**Background**

Schools and maker clubs teach programming with small vehicles. They buy class sets, lend them out year after year and pay for every broken piece. They want a four-wheel car chassis that pupils build themselves from a block system, that steers with its front wheels, and that carries their own controller. The maker is an injection moulder of building blocks.

**Goals**

- Carry 0.4 kg of controller, driver and battery on a flat deck of at least 100 × 50 mm.
- Reach 0.3 m/s on a level floor and climb a 10° ramp, both loaded.
- Turn with a radius of 300 mm or less, measured at the middle of the rear axle.
- Report travel in steps of 2 mm or finer.
- Pupils build and repair it by hand, with one small screwdriver at most, and reuse the pieces in other models.

**Constraints**

- 5,000 kits a year; works cost up to €45.
- The maker has no metalworking or gear cutting. A mould that serves only this kit must pay at this number.
- The built car stands in a 260 × 190 mm tray with its wheels at any steering angle, leads tucked in. Mass without payload: up to 500 g. Ground clearance: 15 mm.
- Supply: 9 V, 6 W in steady driving. The schools' controllers have one 9 V motor output and one 6 V supply with a position pulse, each good for 1.5 A, and one counter input.
- Leads end in 2.5 mm plugs for the motor and 2.54 mm pitch three-way sockets for signals.
- Block system: 15 mm grid with 7.5 mm half steps, 4 mm axles, grooves with a 4.1 mm round core centred 2.3 mm below the face and a 3 mm mouth.
- Dry indoor floors. A wheel held fast at full power must break nothing, and any one wheel must bear the whole loaded car.

## Design

**What the car has to push, turn and bear**

I allow 0.4 kg for the chassis, so the loaded car is 0.8 kg, or 7.8 N. With 5% rolling drag, a 10° ramp asks for 1.36 + 0.39 = 1.75 N at the tyres. Two more cases come from the classroom: a wheel held fast while the motor pulls, and all 8 N on one wheel.

Wheel size follows from clearance. The motor and its housing need about 30 mm of height, centred on the axle line, so 15 mm hangs below the axle. A 50 mm wheel would leave 10 mm. A 65 mm wheel leaves 17.5 mm. The ramp then needs 1.75 × 0.0325 = 0.057 N m at the rear axle.

**One motor, and two wheels that must differ**

At a turning radius near 245 mm and a rear track of 116 mm, the outer rear wheel runs 303/187 = 1.6 times as far as the inner. A solid axle would scrub. Two motors would avoid that, but the controller has one motor output, and a second gearmotor adds 84 g and its price. I take one motor and a bevel differential.

The motor lies lengthwise under the deck, because its housing, 65 mm long with the cap, cannot lie across the 30 mm between the side beams. I buy the gearmotor: 9 V, 1.3 A at stall, steel spur gears of 21.3:1, 200 rpm out. Moulding four gear stages for 5,000 kits would not pay, and the maker cuts no gears.

The bevel pair has 14 and 26 teeth of module 1. It gives 108 rpm and 0.37 m/s unloaded, and I estimate 0.09 N m at the axle without a rest. A 1:1 pair would give 0.68 m/s but only 0.048 N m, too little for the ramp.

Stall sizes the gears. The rotor's 0.022 N m × 21.3 × 1.86 × 0.9⁵ gives 0.52 N m at the axle. The pinion is glass-filled PA6 and the crown acetal; I estimate 53 MPa at the pinion's tooth roots. The crown is also the lid of the acetal cage, which snaps shut over two acetal planets on a 2 mm steel pin and two PA6 side gears.

The pinion pushes the motor forward with about 11 N, so the mesh needs stops. Rearward, the housing's upper grooves end on two connectors that butt on the rear posts. Forward, the cap meets two studs in the front posts with 0.1 mm of play. The shaft runs in the gearbox's own bearings.

Each acetal half axle, 4 mm thick, runs in two PA6 bore blocks, about 28 mm of bearing in all. It clips into side gear and rim with split ends and drives through flats.

**Steering without hitting the deck**

A front axle that pivots as a whole is the simplest steering. With wheels 62 mm from the middle, a 30° turn swings the inner rear corner of a tyre back to about 105 mm from the deck's rear edge, into the frame's cross plates. Knuckles with kingpins 37.5 mm from the middle keep that corner at 123 mm, in front of the 120 mm deck.

The arms are 23 mm long and point forward, splayed by 3.5 mm. At 30° of servo travel the outer wheel turns about 30° and the inner 33°. With the 150 mm wheelbase that is a mean radius of about 245 mm. Two grid steps more would bring the radius to 294 mm and leave 1 mm of the tray's length.

If both front tyres slid on the spot, with 40% of the weight on them, the kingpins would need 0.8 × 3.1 N × 24.5 mm = 0.061 N m, or 0.066 N m at the 25 mm servo lever. A metal-geared micro servo gives 0.22 N m at 6 V and, by estimate, 0.07 N m without a rest. It stands upside down on the centre line. Its lever passes under the track rod, and an upright pin works in the slot of a driver riveted to the rod. Two rails 15 mm apart take its twist, 15 N each.

The acetal knuckle snaps between the plates of a PA6 claw. A 4 mm acetal stub axle carries the wheel. With 8 N on that wheel, 18 mm outside the knuckle, it sees 8 × 18 / 6.28 = 23 MPa.

**A frame that comes apart again**

A single moulded tub would save pieces, but its mould would serve only this car and a pupil could build nothing else with it. I use blocks whose moulds the whole system shares: long and short blocks, corner blocks, bore blocks, plates and strips. Four posts and four beams carry a 120 × 60 × 7.5 mm ABS deck.

Grooved pieces are mostly PA6, and the strips, cams and block studs acetal. Studs are 0.08 mm larger than the groove. A full-length tongue with that grip would be too hard for a thumb, so each tongue grips over 7 mm in all, and the rest only guides. I estimate 15 to 40 N to slide one.

The front end is a separate nose. Its two lower studs enter upright plates from below and meet blind groove ends, so the front axle's load goes into the plates and from their tops into the deck.

**Wheels, signals and leads**

TPE tyres are stretched 2% onto ABS rims, between flanges. Moving pairs are acetal on PA6 or ABS where I can arrange it; the planets' backs on the cage are acetal on acetal.

A six-pole magnet on the motor's rear shaft passes a Hall latch: 3 pulses a turn, 119 a wheel turn, 1.7 mm each. The latch isn't in the model yet; it has to go on the board, in the 2 mm under the magnet. The board lies on the housing's rim under the cap, with the motor's sockets and the encoder's header on it. It also carries a self-resetting fuse between the red lead's socket and the motor, because without one a stall could go on at 1.3 A. The fuse holds 0.35 A, where the ramp takes 0.23 A, and opens from 0.75 A. With its 1.2 Ω at most, the cold motor still draws 1.1 A at stall, enough to open it. The motor and encoder leads pass round the left front post. The servo's lead leaves at the front, near the top of its case.

**All moulded, all by hand**

Every plastic piece of our own is injection moulded. Grooves need lengthwise cores or slides; strips and axles fall from plain two-plate moulds. On the block studs and half axles the gate sits 0.5 mm deep in a pocket, so that its stub cannot scrape.

At the factory the block studs are snapped in and the motor unit is built. The pupil builds two side frames, slides them into the deck, sets in the differential, clips in the half axles, slides the motor to its stop and locks it with two cams. The cross plates, leads and nose follow, then knuckles, track rod, servo lever and wheels. The only screw for the pupil is the M2 in the lever. Wheels pull off over 50° ramps on the axle tips.

**Check against the brief**

- Payload and deck: 0.4 kg, 120 × 60 mm. Met: 4 N midway between the posts, 75 mm apart, puts under 3 MPa on the deck's grooved sections.
- Speed: about 0.35 m/s loaded on the level, at 9 V, with up to 0.16 V lost in the fuse. Met by calculation.
- Ramp: 0.057 N m needed, 0.09 N m estimated. Tyre grip and motor heating to be tested.
- Turning radius: about 245 mm. Met. The angles only approach true rolling, so the front tyres scrub a little at full lock.
- Travel steps: 1.7 mm. Met once the Hall latch is on the board, but with one signal line the controller must take the direction from its own command.
- Tray: at most 229 × 171 mm at full lock. Met with the servo's lead laid back over the deck; stretched forward as drawn, it makes 273 mm.
- Clearance: 17.5 mm. Met.
- Mass: about 400 g by estimate. To be weighed.
- Supply: stall currents of 1.3 and 1.2 A. Met. Steady power is about 2.8 W for the drive and 2.3 W for the servo at their estimated ratings, within 6 W. Drive stall takes 11.7 W and a jammed servo 7.2 W, and the controller may never cut either, so a pupil could be burnt. The motor's line has its self-resetting fuse; that it opens in time, and stays closed on a long climb, is to be tested before release. For the servo this is missed: its line needs such a fuse too, and the same test. A tripped fuse stays at about 100 °C, so a covered place on the servo's lead, out of reach of fingers, has to be worked out first; the model below lacks this fuse.
- Wheel held fast: not yet met, and to be tested. The half axles' 2.8 mm flats are the tightest place, at about 40 MPa of shear from 0.26 N m each. Acetal yields in shear near 65/√3 = 38 MPa, so they may twist for good. Before release they need thicker flats, with side gears and rims to suit: 3.2 mm would give about 32 MPa.
- One-wheel load: 23 MPa in the stub axle; the groove joints behind it are to be tested. Above roughly 20 N the stub axle bends, well before the claw opens.
- One screwdriver, reusable blocks, plugs and grid: met. Hand building: the sliding forces are to be tested with pupils.
- Works cost: not costed. Shared moulds, one motor and a bought gearbox serve it. Whether it keeps to €45, and whether the moulds for this kit alone, such as the motor housing's, pay at 5,000 a year, must be worked out before release.

Three more weak spots remain. The nose is held downward only by friction, so it can be pulled off that way; if tests show that this grip fades with rebuilding, the nose needs a lock. The servo holds its angle only when powered. All plastic pivots run dry and unsealed, which suits indoor floors only.

design.py (build123d, millimetres) builds the pieces and their assembly, and ends with product, the parts list, where each made piece names the folder of its shop programs. Its other words: bodies: what moves as one, the first standing still; joins: how the copies of a body hold; joints: a tree, each at 0 in the pose drawn; loops: pins that close a linkage; couples: gears, screws, belts and cables; rolls: how it runs on the floor; cables: drawn only; order: each copy with the way it comes from, and how far; show: about six seconds of the product at work; along: threaded on before the wire is fixed; carries: the load of its use; yearly: how many are made in a year; spec: the ratings, loads, sizes and flows of such a product; drives: what moves each axis; tools: tool points with their payload; unit: two parts of one bought reducer or screw. Part 1 of 2:

FILE: design.py
"""Building-block robot car chassis: encoder gearmotor, bevel differential and servo knuckle steering."""

from functools import cache
from math import acos, asin, atan, cos, degrees, hypot, pi, radians, sin, tan

from build123d import *


# Block system
GRID = 15
HALF = GRID / 2
EDGE = 0.25  # broken edges
DRAFT = 0.6  # degrees
GATE_SINK = 0.5  # gates on sliding faces lie so deep in a pocket
GROOVE_D = 4.1  # takes the system's 4 mm axles; grooves are parallel, so that studs grip all along
GROOVE_SINK = 2.3
GROOVE_MOUTH = 3
FLAT_GROOVE = 2.8
GRIP = 0.08  # interference of studs; groove cores and stud cavities are fitted to 0.03 on the first shots
SHAFT_GRIP, MAGNET_GRIP = 0.03, 0.02  # interference of the hubs on the gearmotor's shafts; a flat carries the pinion's torque
STUD_D = GROOVE_D + GRIP
STUD_NECK = 2.9
STUD_H = 2.7
STRIP_SHORT = 0.4  # strips end inside their grooves
GRIP_L, RAIL_PLAY = 7, 0.04  # a tongue grips over this length in all, so that a thumb slides it home; the rest of it only guides
RELEASE = 50  # degrees to the axis: barbs that the builder pulls apart let go on this ramp
BLEND = 0.4  # rounded edges of the rims and the steering pieces
NOTCH_W, NOTCH_L = 4.2, 4.4
ANCHOR_D, ANCHOR_L, ANCHOR_SOLID, ANCHOR_TIP = 3.2, 8, 2, 1.5
ANCHOR_W, ANCHOR_SLIT, ANCHOR_BARB = 2.4, 1.4, 0.5
CORNER_WALL, CORNER_LID, CORNER_WINDOW = 3.6, 1.8, (2.8, 11)
PLATE_T, TIE_T = 5, 2
PLATE_STOP, STOP_T = HALF - STUD_D / 2, 2  # the blind end of the long plate's groove, from its stud
AXLE_D = 4  # axle of the block system
BORE_D = 4.2
BORE_BOSS_D, BORE_WALL, BORE_POCKET = 6.8, 1.4, 4.4
KEYHOLE_L, KEYHOLE_W = 8, 3

# Deck and frame
DECK_L, DECK_W, DECK_T = 120, 60, 7.5
LONG_GROOVE, SHORT_GROOVE, GROOVE_ENTRY = 25, 9.5, 2
WINDOW_L, WINDOW_W, WINDOW_Y = 7.5, 5.5, 8.3
TRIANGLE_L, TRIANGLE_TIP, TRIANGLE_BASE = 5.2, 1.2, 3.9
TYRE_R = 32.5
AXLE_Z = TYRE_R
BELLY_Z = AXLE_Z - GRID
BEAM_Z = AXLE_Z + HALF
DECK_Z = AXLE_Z + GRID
REAR_X = HALF
WHEELBASE = 150
FRONT_X = REAR_X + WHEELBASE
BEAM_Y = DECK_W / 2 - HALF
BEAM_X = (2 * GRID, 4 * GRID)
POST_X = (1.5 * GRID, 6.5 * GRID)
PLATE_X = POST_X[1] + HALF
NOSE_Y = GRID
NOSE_END = DECK_L + 2 * GRID

# Wheels
REAR_WHEEL_Y, FRONT_WHEEL_Y = 58, 62
RIM_R, RIM_W, FLANGE_T = 20, 20, 1.5
SEAT_R, BEAD_R = 19, 18.6  # the tyre is stretched onto its seat
RIM_MOUTH_R, RIM_BACK_R = 16.2, 17.3
HUB_FACE, HUB_END = -0.2, -12.8
HUB_D, HUB_NOSE_D = 8.6, 6.6
DISH = ((3, -1.2), (6, -0.2), (9, 1.7), (12, 4.7), (14.5, 7.8), (16.8, 9.3))  # radius, height
DISH_T = 2.4
SPOKES = 5
SPOKE_W, SPOKE_BACK, CHANNEL_W, CHANNEL_FLOOR = 5.5, -7, 3.1, -5.3
FORK_R, FORK_W = 11.8, 5.8
TYRE_W, SHOULDER_R, CROWN_DROP, TREAD = 23, 4, 0.7, 0.9
TYRE_WALL, HOLLOW_R = 2.4, 28.4
RIB_IN, RIB_OUT = 0.8, 3
LUGS = 18
LUG_SHAPES = (  # round the tyre, and across its shoulder toward the crown
    ((-4.9, 4.9), (-2.8, 4.9), (-2.8, 1.9), (1.5, -0.6), (1.3, -4.3), (-1.8, -4.3), (-4.4, -1.9)),
    ((-1.6, 4.9), (1.6, 4.9), (4.7, 3.2), (4.1, -4.3), (2.3, -4.3), (2.6, -0.5), (-1.6, 2)),
)
LUG_R, LUG_Z = 30.5, 9
CLIP_TIP, CLIP_SLIT = 3.5, 1.2
FLATS, CLIP_NECK, CLIP_BARB, CLIP_PRONG = 2.8, 8, 0.4, 4
CAP_D, CAP_H = 5.6, 4
WAIST_D, WAIST_L, STUB_PRONG = 3.3, 4.5, 4.3
PLAY = 0.2

# Steering
KINGPIN_Y = 37.5
CLAW_T, CLAW_WEB = 2.3, 2
CLAW_BACKBONE, BACKBONE_W = 3.5, 7  # the web is thicker in its middle
KINGPIN_D, KINGPIN_L, KINGPIN_CATCH = 4, 2.1, 0.8
KNUCKLE_FRONT, KNUCKLE_BACK, KNUCKLE_OUT, KNUCKLE_H = 8.5, 4.5, 6.5, 10
ARM_L, ARM_SPLAY, ARM_T, ARM_END_R = 23, 3.5, 4, 4.2
ARM_STEP_X, ARM_STEP_Y, ARM_COUNTERBORE, ARM_EYE_D = 17.3, -7, 1.2, 4.5
PIVOT_D, PIVOT_SLIT, PIVOT_BARB = 3.5, 1.7, 0.4
ROD_X = FRONT_X + ARM_L
ROD_Y = KINGPIN_Y + ARM_SPLAY
ROD_Z = AXLE_Z - 2.5
STRUT_SPAN, STRUT_END, STRUT_W, STRUT_T, STRUT_SINK = 60, 4.5, 7.5, 2.3, 0.5
EYE_SINK, EYE_LEAD = 1.3, 0.3
JOINT_T, PEG_D, PEG_L, BALL_D = 1.9, 3, 8.3, 4.2
JOINT_TAB, JOINT_SLIT, JOINT_BARB, JOINT_PRONG_W = 5, 1, 0.3, 2.3
JOINT_LEAD, JOINT_RELEASE = 30, 60  # degrees to the axis
DRIVER_L, DRIVER_W, DRIVER_T, LIP_L, LIP_H = 45, 10, 2.2, 12, 1.8
TONGUE_L, TONGUE_W, SLOT_FROM, SLOT_TO, SLOT_W = 20, 9, 5.2, 17.5, 4.3
RIVET_HEAD, RIVET_TAB = (6, 2.8, 1.7), (7, 1.8, 6)
SERVO_X, SERVO_Z = 165, 39.7
SERVO_L, SERVO_W, SERVO_UP, SERVO_DOWN = 24, 11.8, 18.2, 4.7
SERVO_MID = -6
LUG_SPAN, LUG_T = 34.5, 1.9
TURRET_DOWN, SPLINE_D, SPLINE_L, SPLINE_TEETH = 7.5, 4.7, 3.8, 20  # micro servo spline
LEAD_X, LEAD_Z, WIRE_D = 7.5, 14.5, 1.2
HOLDER_DOWN, HOLDER_UP, HOLDER_FLOOR, HOLDER_WALL_L = 5, 15.5, 1.5, 23
HOOK_FROM, HOOK_TO, HOOK_UP, BARB = 12.8, 15.5, 5.5, 0.45
SEAT_W = 9.4
HOOK_PLAY = 0.2  # room past the hooks' barbs, so that they close over the thickest lug
END_HOOK_W, END_HOOK_T, END_BARB, END_WINDOW_W, REAR_SEAT = 5, 1.1, 0.6, 6, 15
LEVER_L, LEVER_W, LEVER_T, LEVER_HUB_D, LEVER_PIN_H = 25, 7.5, 3, 8.5, 15.5
LEVER_Z = ROD_Z - 5.8
SPLINE_END = SERVO_Z - TURRET_DOWN - SPLINE_L - LEVER_Z
LEVER_WEB = 1.8
SERVO_SWING = 30
SOCKET_L, SOCKET_W, SOCKET_T, PITCH = 15, 8, 2.6, 2.54  # three-way socket of 2.54 mm pitch
SERVO_PLUG = (233, 0, 43.6)

# Final drive and differential
CROWN_TEETH, PINION_TEETH, FINAL_MODULE, FINAL_FACE = 26, 14, 1, 3.5
SIDE_TEETH, PLANET_TEETH, DIFF_MODULE, DIFF_FACE = 12, 9, 1, 3
PRESSURE_ANGLE, ADDENDUM, DEDENDUM, BACKLASH = 25, 1, 1.2, 0.16  # degrees, and parts of the module
CROWN_FACE, CROWN_BACK, PINION_BACK, SIDE_BACK, PLANET_BACK = 7.7, 9.6, 14, 5.9, 7
SIDE_SEAT, PLANET_BACK_R, HEEL_LAND = SIDE_BACK + 0.05, 3.2, 0.1
SIDE_GATE_D, SIDE_GATE_R = 1.1, 2.3
CAGE_R, CAGE_RIM_R, CAGE_ROOM_R, CAGE_FLOOR = 9.1, 8.97, 7.85, 1.8
CAGE_HUB_D, SIDE_HUB_D, DIFF_END = 9.6, 6.4, GRID - PLAY / 2
LATCH_W, LATCH_OUT, LATCH_ROOT, LATCH_SLIT, LATCH_BARB = 5, 8.4, -1.5, 1.1, 0.5
CROSS_PIN_D, CROSS_PIN_L = 2, 16  # ISO 2338 dowel

# Encoder gearmotor, measured from its output face
MOTOR_X, MOTOR_W, MOTOR_GROOVE = BEAM_X[0], 30, 39.3
STOP_GROOVE = 2 * GRID - STRIP_SHORT  # the upper grooves end on the two connectors, and these on the rear posts: that sets the bevel mesh
MOTOR_L = POST_X[1] - STUD_D / 2 - PLAY / 2 - MOTOR_X  # the cap ends at the studs of two spring cams in the front posts
END_WALL, ROOM_W, ROOM_H, CAP_ROOM_W, CAP_ROOM_H = 2, 21.6, 26.9, 26.6, 25.4
ROUND_DRAFT, GROOVE_BLEND = 0.5, 0.4  # degrees on the room's round, and the long grooves' rounded corners: both keep the wall between them
CATCH_X, CATCH_W, CATCH_L = 7.5, 5, 8
CATCH_PLAY = 0.2  # room past the cap's barbs, so that they latch over the thickest board
CAN_D, CAN_L, CAN_BOSS_D, GEARBOX_D, GEARBOX_L, GEARBOX_HOLES, ROTOR_D = 24.4, 30.8, 6.2, 25, 19, 17, 2  # gearmotor of size 25GA-370
BUSH_D, BUSH_OUT, SHAFT_OUT, SHAFT_FLAT, FLAT_L = 7, 2.5, 12, 1.5, 8  # its pilot and its 4 mm D shaft
MOUNT_D, MOUNT_DEPTH, MOUNT_SCREW_L = 3, 5, 6  # its two M3 holes
SHAFT_IN, ROTOR_OUT, ARMATURE_D, ARMATURE_L = 14.5, 4, 16.6, 16
GEARBOX_RATIO = 21.3
CAN_Z = END_WALL + GEARBOX_L
BOARD_GAP, TAIL, HEADER_TAIL = 2.5, 0.7, 3  # the header's stock tails end 1.1 short of the can
HOUSING_L = BOARD_Z = CAN_Z + CAN_L + BOARD_GAP  # the board lies on the housing's rim
BOARD_W, BOARD_H, BOARD_R, BOARD_T, BOARD_BORE = 25, 24, 2, 1.6, 5.2
CLAMP_X, CLAMP_Y, CLAMP_T = 11.3, 8.5, 1.2  # the cap's ribs hold the board down
TAB_AT, TAB_D, JACK_X, JACK_Y, JACK_TAIL_D, HEADER_Y, LEAD_PLAY = 6.4, 1.4, 10, -4.5, 1.4, -9.8, 0.2
JACK_D, JACK_BORE, JACK_LIP, HEADER_BASE, HEADER_PIN = 3.6, 2.5, 1, 2.5, 0.64  # 2.5 mm plug socket
FUSE_L, FUSE_W, FUSE_T, FUSE_AT = 3.2, 1.6, 0.9, (0, 9.5)  # size 1206, clear of the magnet
MAGNET_D, MAGNET_T, MAGNET_Z = 14, 2, BOARD_Z + BOARD_T + 2
PLUG_L, PLUG_W, PLUG_T, PLUG_PIN, PLUG_EYE = 10, 7, 4.5, 7.5, 7
LEAD_OUT, LEAD_AHEAD, LEAD_LOW, LANE = 2.6, 6.5, 19, 1.4

FINAL_RATIO = CROWN_TEETH / PINION_TEETH
VOLTS, FREE_AMPS, STALL_AMPS, ROTOR_RPM, MESHES, MESH_EFFICIENCY = 9, 0.1, 1.3, 4260, 5, 0.9
ROTOR_STALL = VOLTS * (1 - FREE_AMPS / STALL_AMPS) / (ROTOR_RPM * pi / 30) * (STALL_AMPS - FREE_AMPS)  # N m
AXLE_STALL = round(ROTOR_STALL * GEARBOX_RATIO * FINAL_RATIO * MESH_EFFICIENCY ** MESHES, 2)  # all four bevel gears are sized for it

X, Y, Z = Vector(1, 0, 0), Vector(0, 1, 0), Vector(0, 0, 1)
SIDES = (-1, 1)  # right, left
UP = (Align.CENTER, Align.CENTER, Align.MIN)
DOWN = (Align.CENTER, Align.CENTER, Align.MAX)
CUT = Mode.SUBTRACT


def place(at, z=Z, x=X):
    return Plane(at, x_dir=x, z_dir=z).location


def level(z):
    return Plane.XY.offset(z)


def polar(r, angle):
    return r * cos(angle), r * sin(angle)


def turned(*outline):
    """A body of revolution about z through points (radius, height)."""
    with BuildPart() as body:
        with BuildSketch(Plane.XZ):
            with BuildLine():
                Polyline(*outline, close=True)
            make_face()
        revolve(axis=Axis.Z)
    return body.part


def bore(d, z0, z1, lead=0.3):
    """A through hole with a lead-in at both mouths."""
    r = d / 2
    return turned((0, z0), (r + lead, z0), (r, z0 + lead), (r, z1 - lead), (r + lead, z1), (0, z1))


# ---------------------------------------------------------------- studs and grooves


@cache
def groove(length, flat=False, blend=0):
    """The room of a groove along x, in a piece that lies above z = 0; blend rounds the corners of a flat floor."""
    with BuildPart() as room:
        with BuildSketch(Plane.YZ) as section:
            with Locations((0, GROOVE_SINK)):
                Circle(GROOVE_D / 2)
            Rectangle(GROOVE_MOUTH, GROOVE_SINK, align=(Align.CENTER, Align.MIN))
            if flat:
                Rectangle(GRID, 2 * FLAT_GROOVE, mode=Mode.INTERSECT)
            if blend:
                fillet(section.vertices().group_by(Axis.Y)[-1], blend)
        extrude(amount=length / 2, both=True)
    return room.part


@cache
def rail(length):
    """A tongue along x on z = 0, with a lead-in at each end and a gripping pad in the middle of each step of the grid."""
    r, end, pads = (GROOVE_D - RAIL_PLAY) / 2, length / 2, round(length / GRID)
    half = GRIP_L / pads / 2
    pad = ((r, -half - 0.3), (STUD_D / 2, -half), (STUD_D / 2, half), (r, half + 0.3))
    swells = [(radius, along + (k - (pads - 1) / 2) * GRID) for k in range(pads) for radius, along in pad]
    with BuildPart() as tongue:
        with BuildSketch():
            neck = Rectangle(length, STUD_NECK)
            chamfer(neck.vertices(), 0.3)
        extrude(amount=GROOVE_SINK)
        with Locations(place((0, 0, GROOVE_SINK), X, Z)):
            add(turned((0, -end), (r - 0.35, -end), (r, 0.8 - end), *swells, (r, end - 0.8), (r - 0.35, end), (0, end)))
        split(bisect_by=level(STUD_H), keep=Keep.BOTTOM)
    return tongue.part


@cache
def stud():
    """The square stud, which slides into a groove either way."""
    with BuildSketch() as section:
        with Locations((0, GROOVE_SINK)):
            Circle(STUD_D / 2)
        Rectangle(STUD_NECK, GROOVE_SINK, align=(Align.CENTER, Align.MIN))
        Rectangle(GRID, 2 * STUD_H, mode=Mode.INTERSECT)
        chamfer(section.vertices().group_by(Axis.Y)[-1], 0.3)
    with BuildPart() as head:
        extrude(Plane.YZ * section.sketch, amount=HALF, both=True)
        extrude(Plane.XZ * section.sketch, amount=HALF, both=True, mode=Mode.INTERSECT)
    return head.part


@cache
def keyhole():
    """The opening for a quarter-turn rivet, long along x."""
    with BuildSketch() as opening:
        Circle(GROOVE_D / 2)
        RectangleRounded(KEYHOLE_L, KEYHOLE_W, 0.6)
    return opening.sketch


# ---------------------------------------------------------------- frame


def basic_block(length):
    with BuildPart() as block:
        Box(GRID, GRID, length, align=UP)
        chamfer(block.edges(), EDGE)
        with Locations(*[place(way * HALF + Z * length / 2, -way, Z) for way in (X, Y, -X, -Y)]):
            add(groove(length), mode=CUT)
        add(groove(GRID), rotation=(0, 0, 90), mode=CUT)
        with Locations((0, HALF, 0), (0, -HALF, 0)):
            Box(NOTCH_W, 2 * NOTCH_L, NOTCH_L, align=UP, mode=CUT)
        r = ANCHOR_D / 2
        step = length - ANCHOR_L + 0.05
        add(turned((0, step), (r, step), (r + 0.02, length - 0.3), (r + 0.3, length), (0, length)), mode=CUT)
        with BuildSketch(Plane((0, 0, step), x_dir=X, z_dir=-Z)):
            Rectangle(ANCHOR_W + PLAY, ANCHOR_D + 2 * ANCHOR_BARB + 0.1)  # the stud's barbs catch in this pocket
        extrude(amount=step - GROOVE_SINK, taper=-0.5, mode=CUT)
    return block.part


def make_block_30():
    return basic_block(2 * GRID)


def make_block_15():
    return basic_block(GRID)


def make_block_stud():
    """A stud on a split shank, which is tight in the block and catches there with two barbs."""
    r, tip = ANCHOR_D / 2, -ANCHOR_L - ANCHOR_TIP
    with BuildPart() as anchor:
        add(stud())
        with Locations((0, 0, STUD_H - GATE_SINK)):
            Box(GRID, 1.8, 1, align=UP, mode=CUT)  # gate pocket
        add(turned((0, 0), (STUD_NECK / 2, 0), (r + GRIP / 2, -0.3), (r + 0.02, 0.8 - ANCHOR_L), (r - 0.3, 0.4 - ANCHOR_L), (0, 0.4 - ANCHOR_L)))
        with BuildSketch(Plane.YZ):
            barb = r + ANCHOR_BARB
            Polygon((0, 1 - ANCHOR_L), (0, tip), (r - 0.2, tip), (barb, -ANCHOR_L - 0.4), (barb, -ANCHOR_L), (r, -ANCHOR_L), (r, 1 - ANCHOR_L), align=None)
            mirror(about=Plane.YZ)
        extrude(amount=ANCHOR_W / 2, both=True)
        with BuildSketch(level(-ANCHOR_L)):
            Circle(HALF)
            SlotOverall(2 * barb, ANCHOR_D, rotation=90, mode=CUT)
        extrude(amount=-ANCHOR_TIP, mode=CUT)
        with BuildSketch(level(-ANCHOR_L)):
            Circle(HALF)
            Circle(r + GRIP / 2, mode=CUT)
        extrude(amount=1, mode=CUT)
        with BuildSketch(Plane.YZ):
            with Locations((0, tip)):
                SlotOverall(-2 * (tip + ANCHOR_SOLID), ANCHOR_SLIT, rotation=90)
        extrude(amount=r + 1, both=True, mode=CUT)
    return anchor.part


def make_corner_block():
    """Three walls of a cube: a stud on top, and a groove in the walls toward -x and +y."""
    with BuildPart() as block:
        Box(GRID, GRID, GRID)
        with Locations((CORNER_WALL, -CORNER_WALL, -CORNER_LID)):
            Box(GRID, GRID, GRID, mode=CUT)
        chamfer([edge for edge in block.edges() if not edge.is_interior], EDGE)
        with Locations(place((-HALF, 0, -CORNER_LID), X, Z), place((0, HALF, -CORNER_LID), -Y, Z)):
            add(groove(GRID, flat=True), mode=CUT)
        with Locations((GROOVE_SINK - HALF, HALF - CORNER_WALL, HALF - CORNER_LID)):
            Box(CORNER_WALL, *CORNER_WINDOW, align=(Align.MIN, Align.MAX, Align.MAX), mode=CUT)
        with Locations((0, 0, HALF)):
            add(stud())
    return block.part


def make_bore_block():
    """A plain bearing along z; the stud is on +x, and the grooves are in the other three sides."""
    with BuildSketch() as pockets:
        Rectangle(GRID - 2 * BORE_WALL, GRID - 2 * BORE_WALL)
        Rectangle(GRID, BORE_WALL, mode=CUT)
        Rectangle(BORE_WALL, GRID, mode=CUT)
        Circle(BORE_BOSS_D / 2, mode=CUT)
        with Locations((-HALF, 0)):
            Rectangle(GRID, GROOVE_D + 2, mode=CUT)
    with BuildPart() as block:
        Box(GRID, GRID, GRID)
        chamfer(block.edges(), EDGE)
        for side in SIDES:
            extrude(Plane((0, 0, side * HALF), x_dir=X, z_dir=-side * Z) * pockets.sketch, amount=BORE_POCKET, taper=1, mode=CUT)
            with BuildSketch(Plane((0, 0, side * (HALF - BORE_POCKET)), x_dir=X, z_dir=-side * Z)):
                with Locations((4.7, -1.55), (4.7, 1.55)):
                    Rectangle(2.4, 1.4)
            extrude(amount=HALF - BORE_POCKET - BORE_WALL / 2, taper=1, mode=CUT)
        with Locations(*[place((0, side * HALF, 0), -side * Y) for side in SIDES]):
            add(groove(GRID), mode=CUT)
        with Locations(place((-HALF, 0, 0), X, Z)):
            add(groove(GRID, flat=True), mode=CUT)
        add(bore(BORE_D, -HALF, HALF, 0.6), mode=CUT)
        with Locations(place((HALF, 0, 0), X, Z)):
            add(stud())
    return block.part


def make_bridge_block():
    with BuildPart() as block:
        Box(2 * GRID, GRID, HALF)
        chamfer(block.edges(), EDGE)
        with Locations(*[place((0, 0, side * HALF / 2), -side * Z) for side in SIDES]):
            add(groove(2 * GRID, flat=True), mode=CUT)
        with Locations(*[place((0, side * HALF, 0), -side * Y) for side in SIDES]):
            add(groove(2 * GRID), mode=CUT)
    return block.part


def thin_block(length, groove_from):
    """A plate that lies under z = 0, with its stud at the origin and a groove along its back, from groove_from to its end at +x."""
    middle, end = length / 2 - HALF, length - HALF
    with BuildPart() as plate:
        with Locations((middle, 0, 0)):
            Box(length, GRID, PLATE_T, align=DOWN)
        chamfer(plate.edges(), EDGE)
        with Locations(((groove_from + end) / 2, 0, -PLATE_T)):
            add(groove(end - groove_from, flat=True), mode=CUT)
        with BuildSketch(level(-PLATE_T)):
            with Locations(*[(middle, side * 4.8) for side in SIDES]):
                Rectangle(length - 3, 2.4)
            if groove_from > -HALF:
                with Locations((1.5 - HALF, 0)):
                    Rectangle(groove_from - STOP_T + HALF - 1.5, GROOVE_D, align=(Align.MIN, Align.CENTER))
        extrude(amount=3, taper=2, mode=CUT)
        add(stud())
    return plate.part


def make_plate_30():
    """Its groove is blind, and stops a stud in the plate's middle: the upright pair carry the nose on these stops, and the cross pair centre it."""
    return thin_block(2 * GRID, PLATE_STOP)


def make_plate_15():
    return thin_block(GRID, -HALF)


def make_tie_plate():
    with BuildPart() as plate:
        Box(2 * GRID, GRID, TIE_T, align=DOWN)
        chamfer(plate.edges(), EDGE)
        with GridLocations(GRID, 0, 2, 1):
            add(stud())
    return plate.part


def make_spring_cam():
    with BuildPart() as cam:
        add(rail(GRID - STRIP_SHORT), rotation=(180, 0, 0))
        add(stud())
    return cam.part


def connector(length):
    with BuildPart() as strip:
        add(rail(length - STRIP_SHORT))
        mirror(about=Plane.XY)
    return strip.part


def make_connector_15():
    return connector(GRID)


def make_connector_30():
    return connector(2 * GRID)


def deck_opening(shape, edge=EDGE):
    """An opening through the deck that widens from the middle toward both faces, where its edge is broken."""
    with BuildPart() as opening:
        extrude(Pos(0, 0, -DECK_T / 2) * shape, amount=DECK_T / 2, taper=DRAFT)
        if edge:
            extrude(Pos(0, 0, -DECK_T / 2) * offset(shape, edge, kind=Kind.INTERSECTION, mode=Mode.PRIVATE), amount=2 * edge, taper=45)
        mirror(about=Plane.XY)
    return opening.part


def make_deck():
    rows = round(DECK_L / HALF) - 1
    columns = round(DECK_L / GRID) - 1
    hole, window, key = deck_opening(Circle(GROOVE_D / 2)), deck_opening(Rectangle(WINDOW_L, WINDOW_W)), deck_opening(keyhole())
    triangle = deck_opening(Polygon((0, TRIANGLE_TIP), (TRIANGLE_L / 2, TRIANGLE_BASE), (-TRIANGLE_L / 2, TRIANGLE_BASE), align=None), edge=0)
    with BuildPart() as deck:
        Box(DECK_L, DECK_W, DECK_T)
        chamfer(deck.edges(), EDGE)
        with GridLocations(HALF, 0, rows, 1):
            add(hole, mode=CUT)
        with GridLocations(GRID, 2 * WINDOW_Y, columns, 2):
            add(window, mode=CUT)
        with GridLocations(GRID, 2 * GRID, columns, 2):
            add(key, mode=CUT)
        with GridLocations(HALF, 0, rows - 1, 1):
            with PolarLocations(0, 2):
                add(triangle, mode=CUT)
        for count, length in ((columns + 1, LONG_GROOVE), (columns, SHORT_GROOVE)):
            with GridLocations(GRID, DECK_W - length, count, 2):
                with Locations(*[place((0, 0, face * DECK_T / 2), -face * Z, Y) for face in SIDES]):
                    add(groove(length, flat=True), mode=CUT)
        with GridLocations(HALF, DECK_W, rows, 2):
            with Locations(*[(0, 0, face * DECK_T / 2) for face in SIDES]):
                Box(NOTCH_W, 2 * GROOVE_ENTRY, 2 * FLAT_GROOVE, mode=CUT)
        for end in SIDES:
            with Locations(place((end * DECK_L / 2, 0, 0), -end * X, Y)):
                add(groove(DECK_W), mode=CUT)
            with Locations(place((end * DECK_L / 2, 0, 0), -end * X, Z)):
                add(groove(DECK_T), mode=CUT)
    return deck.part


# ---------------------------------------------------------------- wheels and axles


def tyre_body(inset):
    """The tyre's outside, lying so much under the top of the tread."""
    wall, crown = TYRE_W / 2 - inset * 0.6, TYRE_R - inset
    with BuildPart() as body:
        with BuildSketch(Plane.XZ) as section:
            half = ((RIM_R, RIM_W / 2), (RIM_R + 3.5, wall), (crown - CROWN_DROP, wall), (crown, RIB_OUT - 1))
            Polygon(*[(r, -z) for r, z in half], *reversed(half), align=None)
            fillet(section.vertices().group_by(Axis.X)[2], SHOULDER_R - inset * 0.6)
            fillet(section.vertices().group_by(Axis.X)[1], 8)
        revolve(axis=Axis.Z)
    return body.part


def make_tyre():
    bead = RIM_W / 2 - FLANGE_T
    with BuildPart() as lugs:
        with BuildSketch(Plane((LUG_R, 0, LUG_Z), x_dir=Y, z_dir=X + Z)):
            for shape in LUG_SHAPES:
                with BuildLine():
                    Polyline(*[(u, -v) for u, v in shape], close=True)
                make_face()
        extrude(amount=4, both=True)
        add(tyre_body(0), mode=Mode.INTERSECT)
        mirror(about=Plane.XY)
    with BuildPart() as tyre:
        add(tyre_body(TREAD))
        with PolarLocations(0, LUGS):
            add(lugs.part)
        for side in SIDES:
            add(turned((HOLLOW_R, side * RIB_IN), (TYRE_R, side * RIB_IN), (TYRE_R, side * RIB_OUT), (HOLLOW_R, side * RIB_OUT)))
        add(turned((BEAD_R, -bead), (RIM_R + 1, -bead), (RIM_R + 1, bead), (BEAD_R, bead)))
        with BuildSketch(Plane.XZ) as hollow:
            wide = TYRE_W / 2 - TREAD * 0.6 - TYRE_WALL
            Polygon((0, TYRE_WALL - bead), (RIM_R, TYRE_WALL - bead), (RIM_R + 3.5, -wide), (HOLLOW_R, -wide),
                    (HOLLOW_R, wide), (RIM_R + 3.5, wide), (RIM_R, bead - TYRE_WALL), (0, bead - TYRE_WALL), align=None)
            fillet(hollow.vertices().group_by(Axis.X)[-1], 2)
        revolve(axis=Axis.Z, mode=CUT)
    return tyre.part


def under_dish(drop=0):
    """All that lies behind the dished face of the spokes, lowered by drop."""
    curve = [(r, z - drop) for r, z in DISH]
    with BuildPart() as body:
        with BuildSketch(Plane.XZ):
            with BuildLine():
                Spline(*curve)
                Polyline(curve[-1], (RIM_BACK_R + 0.5, curve[-1][1]), (RIM_BACK_R + 0.5, -RIM_W), (curve[0][0], -RIM_W), curve[0])
            make_face()
        revolve(axis=Axis.Z)
    return body.part


def rim_channels(width=CHANNEL_W, floor=CHANNEL_FLOOR):
    """Five radial wedges that widen toward the outer face."""
    wider = 2 * (RIM_W / 2 - floor) * tan(radians(1.5))
    with BuildPart() as wedge:
        with BuildSketch(Plane.YZ.offset(1)):
            Polygon((-width / 2, floor), (width / 2, floor), ((width + wider) / 2, RIM_W / 2), (-(width + wider) / 2, RIM_W / 2), align=None)
        extrude(amount=RIM_BACK_R)
    with BuildPart() as wedges:
        with PolarLocations(0, SPOKES):
            add(wedge.part)
    return wedges.part


def rim(flats):
    face, inner, hub, nose = RIM_W / 2, RIM_W / 2 - FLANGE_T, HUB_D / 2, HUB_NOSE_D / 2
    with BuildPart() as wheel:
        add(under_dish())
        add(under_dish(DISH_T), mode=CUT)
        add(rim_channels(SPOKE_W, SPOKE_BACK) & under_dish(DISH_T / 2))
        add(turned((0, HUB_END), (hub, HUB_END), (hub + 0.2, DISH[0][1] - 1), (0, DISH[0][1] - 1)))
        add(rim_channels() & turned((nose + 0.2, -face), (RIM_MOUTH_R - 0.6, -face), (RIM_MOUTH_R - 0.1, face), (nose, face)), mode=CUT)
        with BuildSketch(level(1)):
            with PolarLocations(FORK_R, SPOKES, start_angle=180 / SPOKES):
                depth = RIM_MOUTH_R - FORK_R
                Polygon((0, 0), (1.5 * depth, -0.75 * FORK_W), (1.5 * depth, 0.75 * FORK_W), align=None)
        extrude(amount=face, mode=CUT)
        ring = turned((RIM_MOUTH_R, face), (RIM_R, face), (RIM_R, inner), (SEAT_R, inner), (SEAT_R, -inner), (RIM_R, -inner), (RIM_R, -face),
                      (RIM_BACK_R, -face), (RIM_BACK_R - 0.3, face - 3.5), (RIM_MOUTH_R - 0.1, face - 3.5))
        add(ring.fillet(BLEND, ring.edges().filter_by(GeomType.CIRCLE).group_by(Axis.Z)[-1]))
        add(turned((0, CHANNEL_FLOOR), (nose + 0.3, CHANNEL_FLOOR), (nose, HUB_FACE), (0, HUB_FACE)))
        waist = (GROOVE_D if flats else BORE_D) / 2
        mouth = waist + 0.08
        add(turned((0, HUB_END), (mouth + 0.3, HUB_END), (mouth, HUB_END + 0.3), (waist, HUB_FACE - CLIP_NECK),
                   (mouth, HUB_FACE - 0.3), (mouth + 0.3, HUB_FACE), (0, HUB_FACE)), mode=CUT)
        if flats:
            with Locations((0, 0, HUB_FACE)):
                add(clip_flats())
    return wheel.part


def clip_flats():
    """The two lands, under z = 0, that drive a clip axle and hold its barbs."""
    with BuildPart() as lands:
        Cylinder(BORE_D / 2 + 0.4, CLIP_NECK, align=DOWN)
        with BuildSketch(level(-CLIP_NECK)):
            Rectangle(FLATS + 0.05, GRID)
        extrude(amount=CLIP_NECK, taper=-DRAFT, mode=CUT)
    return lands.part


def make_front_rim():
    return rim(flats=False)


def make_rear_rim():
    return rim(flats=True)


HALF_AXLE_IN = DIFF_END - CLIP_NECK - PLAY / 2 - CLIP_TIP
HALF_AXLE_L = REAR_WHEEL_Y + HUB_FACE + PLAY / 2 + CLIP_TIP - HALF_AXLE_IN


def make_half_axle():
    """A clip axle, alike at both ends: two flats, behind a split tip whose barbs let go on a ramp."""
    end, r, waist = HALF_AXLE_L / 2, AXLE_D / 2, FLATS / 2
    catch, barb, slit = end - CLIP_TIP, waist + CLIP_BARB, CLIP_SLIT / 2
    with BuildPart() as axle:
        ramp = CLIP_BARB / tan(radians(RELEASE))
        add(turned((0, 0), (r, 0), (r, catch - 0.3), (waist - 0.02, catch), (barb, catch + ramp), (barb, catch + 0.8), (waist, end), (0, end)))
        with Locations(*[(side * (waist + 1), 0, catch) for side in SIDES]):
            Box(2, GRID, CLIP_NECK + PLAY, align=DOWN, mode=CUT)
        with BuildSketch(Plane.XZ):
            root = catch - CLIP_PRONG + slit
            Polygon((-slit, root), (slit, root), (slit, catch), (slit + 0.2, end), (-slit - 0.2, end), (-slit, catch), align=None)
            with Locations((0, root)):
                Circle(slit)
        extrude(amount=r + 1, both=True, mode=CUT)
        with Locations((r - GATE_SINK, 0, 0)):
            Box(1, AXLE_D, 3.5, align=(Align.MIN, Align.CENTER, Align.MIN), mode=CUT)  # gate pocket
        mirror(about=Plane.XY)
    return axle.part


STUB_HEAD_Y = FRONT_WHEEL_Y + HUB_FACE + PLAY
STUB_L = STUB_HEAD_Y - KINGPIN_Y + HALF + PLAY / 2
SPACER_L = FRONT_WHEEL_Y + HUB_END - KINGPIN_Y - KNUCKLE_OUT - PLAY


def make_stub_axle():
    """A domed axle whose split tip snaps through the knuckle's waist, and lets go on a ramp when the wheel is pulled."""
    r, neck, shoulder = AXLE_D / 2, WAIST_D / 2 - 0.05, WAIST_L + PLAY / 2 - STUB_L
    catch, ramp = PLAY / 2 - STUB_L, (r - neck) / tan(radians(RELEASE))
    with BuildPart() as axle:
        with BuildSketch(Plane.XZ):
            with BuildLine():
                Polyline((0, CAP_H), (0, -STUB_L - 2.5), (1.3, -STUB_L - 2.5), (r, catch - ramp - 0.4), (r, catch - ramp), (neck, catch),
                         (neck, shoulder), (r, shoulder), (r, 0), (CAP_D / 2, 0), (CAP_D / 2, CAP_H - CAP_D / 2))
                RadiusArc((CAP_D / 2, CAP_H - CAP_D / 2), (0, CAP_H), -CAP_D / 2)
            make_face()
        revolve(axis=Axis.Z)
        with BuildSketch(Plane.XZ):
            with Locations((0, -STUB_L)):
                SlotOverall(2 * STUB_PRONG, CLIP_SLIT, rotation=90)
        extrude(amount=r + 1, both=True, mode=CUT)
        with BuildSketch(level(catch)):  # pinched, the oval tip passes the knuckle's waist
            Circle(HALF)
            SlotOverall(AXLE_D + 0.02, 2 * neck, mode=CUT)
        extrude(amount=-HALF, mode=CUT)
    return axle.part


def make_spacer_ring():
    with BuildPart() as ring:
        Cylinder(3.7, SPACER_L, align=UP)
        add(bore(BORE_D, 0, SPACER_L), mode=CUT)
    return ring.part


# ---------------------------------------------------------------- steering


def make_steering_claw():
    """The fork round the kingpin axis z, with its web toward -y. Its tongue fills the block's end groove between the two strips that cross it."""
    inside, web, backbone = HALF - CLAW_T, CLAW_WEB - GRID, CLAW_BACKBONE - GRID
    with BuildPart() as claw:
        with BuildSketch():
            Circle(HALF)
            Rectangle(GRID, GRID, align=(Align.CENTER, Align.MAX))
        extrude(amount=HALF, both=True)
        fillet(claw.edges().filter_by(Plane.XY), BLEND)
        with BuildSketch(level(-inside)):
            Polygon((-HALF, web), (-BACKBONE_W / 2, backbone), (BACKBONE_W / 2, backbone), (HALF, web), (HALF, GRID), (-HALF, GRID), align=None)
        extrude(amount=2 * inside, mode=CUT)
        for side in SIDES:
            r, tip = KINGPIN_D / 2, inside - KINGPIN_L
            add(turned((0, side * inside), (r, side * inside), (r, side * (tip + 0.2)), (r - 0.2, side * tip), (0, side * tip)))
        with Locations((0, -HALF, HALF)):
            Box(12, 1, 1, align=UP)
        with Locations((0, 0, HALF)):
            add(stud())
        with Locations(place((0, -GRID, 0), -Y)):
            add(rail(GRID - 2 * STUD_H - PLAY))
    return claw.part


def make_steering_knuckle():
    """The axle points to +y and the arm to +x; turned over, it serves the other side."""
    with BuildPart() as knuckle:
        with BuildSketch() as hub:
            with Locations((-KNUCKLE_BACK, -HALF)):
                Rectangle(KNUCKLE_BACK + KNUCKLE_FRONT, HALF + KNUCKLE_OUT, align=Align.MIN)
        extrude(amount=KNUCKLE_H / 2, both=True)
        with BuildSketch():
            flank = Vector(0, -ARM_END_R).rotate(Axis.Z, 22) + (ARM_L, ARM_SPLAY)
            Polygon((KNUCKLE_FRONT, -HALF), (KNUCKLE_FRONT + 2, ARM_STEP_Y), (ARM_STEP_X, ARM_STEP_Y), (ARM_STEP_X, ARM_STEP_Y + 2.7), flank,
                    (ARM_L, ARM_SPLAY + ARM_END_R), (KNUCKLE_FRONT, KNUCKLE_OUT), align=None)
            with Locations((ARM_L, ARM_SPLAY)):
                Circle(ARM_END_R)
        arm = extrude(amount=ARM_T / 2, both=True, mode=Mode.PRIVATE)
        add(arm.fillet(BLEND, [edge for edge in arm.edges().filter_by(Plane.XY) if edge.center().X > KNUCKLE_FRONT + 0.1]))
        for side in SIDES:
            top = side * KNUCKLE_H / 2
            with Locations(place((0, 0, top), -side * Z)):
                Cylinder((KINGPIN_D + PLAY) / 2, KINGPIN_L, align=UP, mode=CUT)
            with BuildSketch(Plane.XZ):  # the kingpin snaps in over a ramp at the back, so the wheel's load bears on full walls
                crest = top - side * (KINGPIN_L - KINGPIN_CATCH)
                Polygon((0, top), (-KNUCKLE_BACK, top), (-KNUCKLE_BACK, top - side * (KINGPIN_L - PLAY)), (-KINGPIN_D / 2 - 0.7, crest), (0, crest), align=None)
            extrude(amount=KINGPIN_D / 2 + PLAY, both=True, mode=CUT)
            with Locations(place((ARM_L, ARM_SPLAY, side * ARM_T / 2), -side * Z)):
                Cylinder(ARM_EYE_D / 2, ARM_COUNTERBORE, align=UP, mode=CUT)
        with Locations((ARM_L, ARM_SPLAY, 0)):
            Cylinder((PIVOT_D + PLAY) / 2, ARM_T, mode=CUT)
        with Locations(place((0, -HALF, 0), Y)):
            r, length = AXLE_D / 2 + 0.03, HALF + KNUCKLE_OUT
            add(turned((0, 0), (WAIST_D / 2, 0), (WAIST_D / 2, WAIST_L), (r, WAIST_L), (r, length - 0.4), (r + 0.4, length), (0, length)), mode=CUT)
        with BuildSketch(Plane((5.3, KNUCKLE_OUT, 0), x_dir=X, z_dir=-Y)):
            RectangleRounded(3.2, 7, 0.8)
        extrude(amount=12.3, taper=DRAFT, mode=CUT)
    return knuckle.part


PIVOT_TOP = AXLE_Z + ARM_T / 2 - ROD_Z


def make_rod_joint():
    """The end of the track rod: a split pivot on the origin snaps into the knuckle's arm, and a forked tab toward -y into the strut's eye."""
    pin_y = STRUT_SPAN / 2 - ROD_Y
    butt, under = pin_y + STRUT_END, -STRUT_T - JOINT_T
    r, under_head, ramp = PIVOT_D / 2, PIVOT_TOP - ARM_COUNTERBORE, PIVOT_BARB / tan(radians(RELEASE))
    with BuildPart() as joint:
        with BuildSketch(Plane.YZ):
            Polygon((0, 0), (butt, 0), (butt, -STRUT_T), (pin_y - JOINT_TAB, -STRUT_T), (pin_y - JOINT_TAB, under),
                    (butt + 2, under), (butt + 4.5, -JOINT_T), (0, -JOINT_T), align=None)
        extrude(amount=STRUT_W / 2, both=True)
        Cylinder(STRUT_W / 2, JOINT_T, align=DOWN)
        add(turned((0, 0), (r, 0), (r, under_head), (r + PIVOT_BARB, under_head + ramp), (r + PIVOT_BARB, under_head + ramp + 0.15),
                   (r - 0.1, PIVOT_TOP), (0, PIVOT_TOP)))
        with BuildSketch():
            Circle(r + 1)
            SlotOverall(PIVOT_D + 2 * PIVOT_BARB + 0.02, PIVOT_D + 0.02, mode=CUT)
            Rectangle(PIVOT_SLIT, PIVOT_D + 1)
        extrude(amount=PIVOT_TOP, mode=CUT)
        with GridLocations(0, ARM_EYE_D + 1.1, 1, 2):
            Box(4, 0.9, PIVOT_TOP - ARM_T - 0.1, align=UP)  # pads under the arm
        eye, barb = GROOVE_D / 2, GROOVE_D / 2 + JOINT_BARB
        crest, tip = JOINT_BARB / tan(radians(JOINT_RELEASE)) - EYE_SINK, eye - 0.2
        with Locations((0, pin_y, 0)):
            add(turned((0, -STRUT_T), (eye, -STRUT_T), (eye, -EYE_SINK), (barb, crest), (barb, (tip - barb) / tan(radians(JOINT_LEAD))), (tip, 0), (0, 0)))
        with BuildSketch():  # pinched, the oval head passes the eye
            with Locations((0, pin_y)):
                Circle(barb + 1)
                SlotOverall(2 * barb + 0.02, GROOVE_D + 0.02, mode=CUT)
        extrude(amount=-EYE_SINK, mode=CUT)
        with BuildSketch(level(under)):  # under the strut the slit widens, and leaves two slender prongs
            with Locations((0, butt)):
                Rectangle(JOINT_SLIT, GRID, align=(Align.CENTER, Align.MAX))
                RectangleRounded(STRUT_W - 2 * JOINT_PRONG_W, STRUT_END - eye, 0.8, align=(Align.CENTER, Align.MAX))
        extrude(amount=-under, mode=CUT)
        with Locations((0, 0, -JOINT_T)):
            Cylinder(PEG_D / 2, PEG_L - JOINT_T, align=DOWN)
        with Locations((0, 0, -PEG_L)):
            Sphere(BALL_D / 2)
    return joint.part


def make_track_rod():
    """A strut of the block system, along y under z = 0; each eye has a lead-in below, and a recess above for the joint's barbs."""
    eye, under = GROOVE_D / 2, -STRUT_T
    with BuildPart() as strut:
        with BuildSketch():
            RectangleRounded(STRUT_W, STRUT_SPAN + 2 * STRUT_END, 2.5)
        extrude(amount=under)
        fillet(strut.edges().filter_by(Plane.XY), EDGE)
        with BuildSketch():
            with GridLocations(0, GRID, 1, 3):
                add(keyhole(), rotation=90)
        extrude(amount=under, mode=CUT)
        with GridLocations(0, STRUT_SPAN, 1, 2):
            add(turned((0, 0), (2.8, 0), (2.8, -EYE_SINK), (eye, -EYE_SINK), (eye, under + EYE_LEAD), (eye + EYE_LEAD / 2, under), (0, under)), mode=CUT)
        with BuildSketch():
            with GridLocations(0, 3 * GRID + 1, 1, 2):
                Rectangle(STRUT_W - 2.4, 5.6)
        extrude(amount=-STRUT_SINK, mode=CUT)
    return strut.part


def make_steering_driver():
    with BuildPart() as driver:
        with BuildSketch():
            Rectangle(DRIVER_W, DRIVER_L)
            SlotCenterPoint((TONGUE_L / 2, 0), (TONGUE_L - TONGUE_W / 2, 0), TONGUE_W)
            with Locations(((SLOT_FROM + SLOT_TO) / 2, 0)):
                SlotOverall(SLOT_TO - SLOT_FROM, SLOT_W, mode=CUT)
        extrude(amount=DRIVER_T)
        fillet(driver.edges().group_by(Axis.Z)[-1], BLEND)
        with BuildSketch():
            with GridLocations(0, GRID, 1, 3):
                add(keyhole(), rotation=90)
        extrude(amount=DRIVER_T, mode=CUT)
        lip = (DRIVER_W - STRUT_W - 0.1) / 2
        with GridLocations(DRIVER_W - lip, DRIVER_L - LIP_L, 2, 2):
            Box(lip, LIP_L, LIP_H, align=DOWN)
    return driver.part


def make_rivet():
    """A quarter-turn rivet: its collar bears at z = 0, and its head lies across the keyhole and pinches the two plates."""
    grip = STRUT_T + DRIVER_T - GRIP / 2
    with BuildPart() as rivet:
        Cylinder(GROOVE_D / 2 - 0.05, grip, align=UP)
        Cylinder(3.3, 1, align=DOWN)
        with BuildSketch(Plane.XZ):
            length, width, height = RIVET_HEAD
            Polygon((-length / 2, grip), (length / 2, grip), (length / 2, grip + 0.6), (length / 2 - 1.2, grip + height),
                    (1.2 - length / 2, grip + height), (-length / 2, grip + 0.6), align=None)
        extrude(amount=width / 2, both=True)
        with BuildSketch(Plane.XZ) as tab:
            length, width, height = RIVET_TAB
            Polygon((-length / 2, 0), (0.8 - length / 2, -height), (length / 2 - 0.8, -height), (length / 2, 0), align=None)
            fillet(tab.vertices().group_by(Axis.Y)[0], 1)
        extrude(amount=width / 2, both=True)
    return rivet.part


def spline_section(d):
    with BuildSketch() as section:
        Polygon(*[polar(d / 2 - 0.25 * (k % 2), k * pi / SPLINE_TEETH) for k in range(2 * SPLINE_TEETH)], align=None)
    return section.sketch


def make_servo_case():
    """The output points down along z, and the lugs bear on z = 0."""
    with BuildPart() as case:
        with Locations((SERVO_MID, 0, -SERVO_DOWN)):
            Box(SERVO_L, SERVO_W, SERVO_UP + SERVO_DOWN, align=UP)
        fillet(case.edges(), 0.4)
        with BuildSketch():
            with Locations((SERVO_MID, 0)):
                Rectangle(LUG_SPAN, SERVO_W)
                with GridLocations(LUG_SPAN - 5, 0, 2, 1):
                    Circle(1, mode=CUT)
                with GridLocations(LUG_SPAN, 0, 2, 1):
                    Rectangle(4, 1.1, mode=CUT)
        extrude(amount=LUG_T)
        with BuildSketch(level(-SERVO_DOWN + 0.5)):
            Circle(SERVO_W / 2 - 0.1)
            with Locations((SERVO_MID, 0)):
                Circle(2.2)
        extrude(amount=SERVO_DOWN - TURRET_DOWN - 0.5)
        with Locations((LEAD_X, 0, LEAD_Z - 0.6)):
            Box(2, 6, 4, align=(Align.MAX, Align.CENTER, Align.CENTER))
        with Locations(*[(SERVO_MID, side * SERVO_W / 2, SERVO_UP - 0.8) for side in SIDES]):
            Box(19.5, 0.3, 12, align=DOWN, mode=CUT)  # label recess
        with Locations((0, 0, -TURRET_DOWN)):
            Cylinder(SPLINE_D / 2 + 0.05, 5, align=UP, mode=CUT)
    return case.part


def make_servo_output():
    with BuildPart() as output:
        with Locations((0, 0, -TURRET_DOWN)):
            Cylinder(SPLINE_D / 2, 4.9, align=UP)
        extrude(Pos(0, 0, -TURRET_DOWN) * spline_section(SPLINE_D), amount=-SPLINE_L)
        with Locations((0, 0, -TURRET_DOWN - SPLINE_L)):
            Cylinder(1, 5, align=UP, mode=CUT)
    return output.part


def make_servo_holder():
    """Two walls with rails, and a seat for each of the servo's lugs. Two hooks catch the front lug from its sides;
    the rear one is caught from its end, where the hook has room to bend between the nose beams and an axle reaches it from above."""
    inside, floor, catch = SERVO_W / 2 + 0.1, HOLDER_FLOOR - HOLDER_DOWN, LUG_T + HOOK_PLAY
    lean = (HOLDER_UP + HOLDER_DOWN) * tan(radians(DRAFT))
    end, face = LUG_SPAN / 2, -LUG_SPAN / 2 - 0.1
    with BuildPart() as holder:
        with BuildSketch(level(-HOLDER_DOWN)):
            tail = face - END_HOOK_T - 1
            Polygon((end, -SEAT_W / 2), (end, SEAT_W / 2), (HOOK_TO, HALF), (-HOOK_TO, HALF),
                    (tail, SEAT_W / 2), (tail, -SEAT_W / 2), (-HOOK_TO, -HALF), (HOOK_TO, -HALF), align=None)
            with Locations((face, 0)):
                Rectangle(-face - REAR_SEAT, END_WINDOW_W, align=(Align.MIN, Align.CENTER), mode=CUT)
        extrude(amount=HOLDER_FLOOR)
        with BuildSketch(Plane.XZ):
            wall = HOLDER_WALL_L / 2
            Polygon((-wall - lean, floor), (wall + lean, floor), (wall, HOLDER_UP), (-wall, HOLDER_UP), align=None)
        extrude(amount=HALF, both=True)
        with BuildSketch():
            with Locations(((end - REAR_SEAT) / 2, 0)):
                Rectangle(end + REAR_SEAT, SEAT_W)
        extrude(amount=-HOLDER_DOWN)
        with BuildSketch(Plane.YZ.offset(HOOK_FROM)):
            back, barb = inside + 0.2, SERVO_W / 2 - BARB
            Polygon((HALF, floor), (HALF, HOOK_UP), (back + 0.3, HOOK_UP), (barb, catch + 0.6),
                    (barb, catch), (back, catch), (back, floor), align=None)
            mirror(about=Plane.YZ)
        extrude(amount=HOOK_TO - HOOK_FROM)
        with BuildSketch(Plane.XZ):
            back, barb = face - END_HOOK_T, END_BARB - end
            Polygon((back, floor), (face, floor), (face, catch), (barb, catch), (barb, catch + 0.6), (face - 0.3, HOOK_UP), (back, HOOK_UP), align=None)
        extrude(amount=END_HOOK_W / 2, both=True)
        with BuildSketch(level(-HOLDER_DOWN)):
            Rectangle(SERVO_L + 0.2, 2 * inside)
        extrude(amount=HOLDER_UP + HOLDER_DOWN, taper=-DRAFT, mode=CUT)
        with BuildSketch(level(-HOLDER_DOWN)):
            with Locations(((LUG_SPAN + SERVO_L) / 4, 0)):
                Rectangle(2.2, SEAT_W - 3)
        extrude(amount=3, taper=2, mode=CUT)
        length = GRID - CORNER_LID
        with Locations(*[place((FRONT_X - SERVO_X - SERVO_MID, side * HALF, BEAM_Z - SERVO_Z + length / 2), side * Y, Z) for side in SIDES]):
            add(rail(length))
    return holder.part


def make_servo_lever():
    hub, pin = LEVER_HUB_D / 2, AXLE_D / 2
    top = SPLINE_END + SPLINE_L - PLAY
    with BuildPart() as lever:
        with BuildSketch():
            SlotCenterPoint((LEVER_L / 2, 0), (LEVER_L, 0), LEVER_W)
        extrude(amount=LEVER_T)
        fillet(lever.edges().filter_by(Plane.XY), BLEND)
        add(turned((0, 0), (hub + 0.1, 0), (hub, top), (0, top)))
        with Locations((LEVER_L, 0, 0)):
            add(turned((0, 0), (pin + 0.1, 0), (pin - 0.05, LEVER_PIN_H - 0.3), (pin - 0.3, LEVER_PIN_H), (0, LEVER_PIN_H)))
        extrude(Pos(0, 0, SPLINE_END) * spline_section(SPLINE_D - 0.06), amount=SPLINE_L, mode=CUT)
        add(turned((0, top - 0.5), (SPLINE_D / 2 - 0.3, top - 0.5), (SPLINE_D / 2 + 0.2, top), (0, top)), mode=CUT)
        Cylinder(1.1, top, align=UP, mode=CUT)
        Cylinder(2.4, SPLINE_END - LEVER_WEB, align=UP, mode=CUT)
    return lever.part


def make_lead_socket():
    """A three-way socket; the wires enter at the origin, and the mouth faces +x."""
    with BuildPart() as socket:
        Box(SOCKET_L, SOCKET_W, SOCKET_T, align=(Align.MIN, Align.CENTER, Align.CENTER))
        with Locations((SOCKET_L, 0, 0)):
            with GridLocations(0, PITCH, 1, 3):
                Box(1.6, 1.6, 1.6, mode=CUT)
                Box(13, HEADER_PIN - 0.02, HEADER_PIN - 0.02, mode=CUT)
        with Locations((5.3, 0, -SOCKET_T / 2)):
            Box(SOCKET_L, SOCKET_W, 0.6, align=(Align.MIN, Align.CENTER, Align.CENTER), mode=CUT)
    return socket.part


# ---------------------------------------------------------------- gears


def toothed_outline(teeth, root, flank):
    """Teeth round the origin, one of them on +x; flank gives three points (radius, half angle) from foot to tip."""
    with BuildSketch() as outline:
        with BuildLine():
            for k in range(teeth):
                mid, step = 2 * pi * k / teeth, 2 * pi / teeth
                rising, falling = ([polar(r, mid + way * a) for r, a in flank] for way in SIDES)
                foot = flank[0][1]
                ThreePointArc(*rising)
                Line(rising[-1], falling[-1])
                ThreePointArc(*falling)
                gap = [polar(root, mid + foot), polar(root, mid + step - foot)]
                if flank[0][0] > root:
                    gap = [falling[0], *gap, polar(flank[0][0], mid + step - foot)]
                Polyline(*gap)
        make_face()
    return outline.sketch

def heel(module, teeth, mate):
    """The outer corner of a bevel gear's teeth, as (radius, height over the apex)."""
    cone = atan(teeth / mate)
    return module * (teeth / 2 + ADDENDUM * cos(cone)), module * (mate / 2 - ADDENDUM * sin(cone))


def bevel(module, teeth, mate, face, back, back_r=None):
    """A straight bevel gear: its apex is the origin, and its back lies at z = back. With back_r the heel is coned down to that radius."""
    cone, reach = atan(teeth / mate), module * hypot(teeth, mate) / 2
    base = asin(sin(cone) * cos(radians(PRESSURE_ANGLE)))
    root, tip = cone - atan(DEDENDUM * module / reach), cone + atan(ADDENDUM * module / reach)
    involute = lambda a: acos(min(1, cos(a) / cos(base))) / sin(base) - acos(min(1, tan(base) / tan(a)))
    half = (pi - BACKLASH) / (2 * teeth) + involute(cone)
    toe = lambda a: Vector(polar((reach - face) / cos(a - cone), pi / 2 - a))
    foot, peak, (outside, corner) = toe(root), toe(tip + 0.02), heel(module, teeth, mate)
    rim = [(outside, corner + HEEL_LAND), (back_r, back)] if back_r else [(outside, back)]
    with BuildPart() as gear:
        loft([Pos(0, 0, h) * toothed_outline(teeth, h * tan(root), [(h * tan(a), half - involute(a)) for a in (max(base, root), cone, tip)])
              for h in (peak.Y - 0.2, back + 0.2)], ruled=True)
        add(turned((0, foot.Y), (foot.X - 0.1, foot.Y), (peak.X, peak.Y), (outside, peak.Y), *rim, (0, back)), mode=Mode.INTERSECT)
    return gear.part


def make_drive_pinion():
    """Pressed on the D shaft until its hub meets the end of the flat, which takes the teeth's thrust."""
    end, d = MOTOR_X + END_WALL - SHAFT_OUT + FLAT_L - REAR_X, AXLE_D - SHAFT_GRIP
    with BuildPart() as pinion:
        add(bevel(FINAL_MODULE, PINION_TEETH, CROWN_TEETH, FINAL_FACE, PINION_BACK))
        add(turned((0, PINION_BACK), (4.3, PINION_BACK), (4.2, end), (0, end)))
        with BuildSketch():
            Circle(d / 2)
            with Locations((SHAFT_FLAT, 0)):
                Rectangle(d, d, align=(Align.MIN, Align.CENTER), mode=CUT)
        extrude(amount=end, mode=CUT)
    return pinion.part


def journal_bore():
    """The seat of a side gear's hub, drafted like the hub."""
    r, face = (SIDE_HUB_D + PLAY) / 2, SIDE_SEAT
    return turned((0, face), (r + 0.3, face), (r + 0.03, face + 0.3), (r - 0.07, DIFF_END), (0, DIFF_END))


def cage_section(grown=0):
    """The room in the cage: a circle with four flats, two for the planets' backs and two behind the latches."""
    with BuildSketch() as room:
        Circle(CAGE_ROOM_R + grown)
        Rectangle(2 * (PLANET_BACK + grown), 2 * (PLANET_BACK + grown), mode=Mode.INTERSECT)
    return room.sketch


def cage_room(height):
    with BuildPart() as room:
        lean = height * tan(radians(DRAFT))
        loft([level(-SIDE_SEAT) * cage_section(), level(height - SIDE_SEAT) * cage_section(lean)], ruled=True)
    return room.part


def make_crown_gear():
    """The lid of the cage. The two halves of the cage's rim stand in its two pockets, whose ends drive them; two fingers hold the planets' pin down,
    and the latches pass through two windows."""
    with BuildPart() as crown:
        add(bevel(FINAL_MODULE, CROWN_TEETH, PINION_TEETH, FINAL_FACE, CROWN_BACK))
        extrude(level(SIDE_SEAT) * cage_section(0.08), amount=CROWN_FACE - SIDE_SEAT)
        with BuildSketch():
            Circle(CAGE_RIM_R + 0.07)
            add(cage_section(0.08), mode=CUT)
            Rectangle(LATCH_W + 2 * LATCH_SLIT - 0.1, 2 * GRID, mode=CUT)
        extrude(amount=CROWN_FACE, mode=CUT)
        with BuildSketch(level(CROWN_FACE)):
            with GridLocations(CROSS_PIN_L / 2 + PLANET_BACK + 0.1, 0, 2, 1):
                Rectangle(CROSS_PIN_L / 2 - PLANET_BACK + 0.1, CROSS_PIN_D)
        extrude(amount=CROSS_PIN_D / 2 + 0.05 - CROWN_FACE, taper=DRAFT)
        add(turned((0, CROWN_BACK), (CAGE_HUB_D / 2, CROWN_BACK), (CAGE_HUB_D / 2 - 0.1, DIFF_END), (0, DIFF_END)))
        add(journal_bore(), mode=CUT)
        window = LATCH_OUT - PLANET_BACK + LATCH_BARB + PLAY
        with GridLocations(0, 2 * LATCH_OUT + 0.1 - window, 1, 2):
            Box(LATCH_W + 0.1, window, CROWN_BACK, align=UP, mode=CUT)
    return crown.part


def make_differential_cage():
    """The planets' pin lies in two slots that open toward the crown gear."""
    floor = -SIDE_SEAT
    with BuildPart() as cage:
        add(turned((0, -DIFF_END), (CAGE_HUB_D / 2 - 0.1, -DIFF_END), (CAGE_HUB_D / 2, floor - CAGE_FLOOR), (CAGE_R - 0.05, floor - CAGE_FLOOR),
                   (CAGE_R, floor - CAGE_FLOOR / 2), (CAGE_RIM_R, CROWN_FACE), (0, CROWN_FACE)))
        with GridLocations(0, 2 * LATCH_OUT + GRID, 1, 2):
            Box(2 * GRID, GRID, 2 * GRID, mode=CUT)
        with BuildSketch(Plane.YZ):
            catch, barb = CROWN_BACK + 0.05, LATCH_OUT + LATCH_BARB
            Polygon((5, CROWN_FACE), (LATCH_OUT, CROWN_FACE), (LATCH_OUT, catch), (barb, catch),
                    (barb, catch + 0.5), (LATCH_OUT - 0.4, catch + 2.2), (5, catch + 2.2), align=None)
            mirror(about=Plane.YZ)
        extrude(amount=LATCH_W / 2, both=True)
        add(cage_room(20), mode=CUT)
        with Locations((0, 0, LATCH_ROOT)):
            with GridLocations(LATCH_W + LATCH_SLIT, 0, 2, 1):
                Box(LATCH_SLIT, 2 * GRID, GRID, align=UP, mode=CUT)
        add(journal_bore(), rotation=(180, 0, 0), mode=CUT)
        seat, length = CROSS_PIN_D + 0.06, CROSS_PIN_L + PLAY
        Cylinder(seat / 2, length, rotation=(0, 90, 0), mode=CUT)
        with BuildSketch():
            Rectangle(length, seat)
        extrude(amount=CROWN_FACE, taper=-DRAFT, mode=CUT)
    return cage.part


def make_side_gear():
    with BuildPart() as gear:
        add(bevel(DIFF_MODULE, SIDE_TEETH, PLANET_TEETH, DIFF_FACE, SIDE_BACK))
        r = SIDE_HUB_D / 2
        add(turned((0, SIDE_BACK), (r + 0.03, SIDE_BACK), (r - 0.07, DIFF_END - 0.3), (r - 0.37, DIFF_END), (0, DIFF_END)))
        Cylinder(BORE_D / 2 - 0.05, DIFF_END, align=UP, mode=CUT)
        with Locations((0, 0, DIFF_END)):
            add(clip_flats())
        with Locations((SIDE_GATE_R, 0, DIFF_END)):
            Box(r, SIDE_GATE_D + 0.3, GATE_SINK, align=DOWN, mode=CUT)  # gate pocket
    return gear.part


def make_planet_gear():
    with BuildPart() as gear:
        add(bevel(DIFF_MODULE, PLANET_TEETH, SIDE_TEETH, DIFF_FACE, PLANET_BACK, PLANET_BACK_R))
        Cylinder(CROSS_PIN_D / 2 + 0.06, PLANET_BACK, align=UP, mode=CUT)
    return gear.part
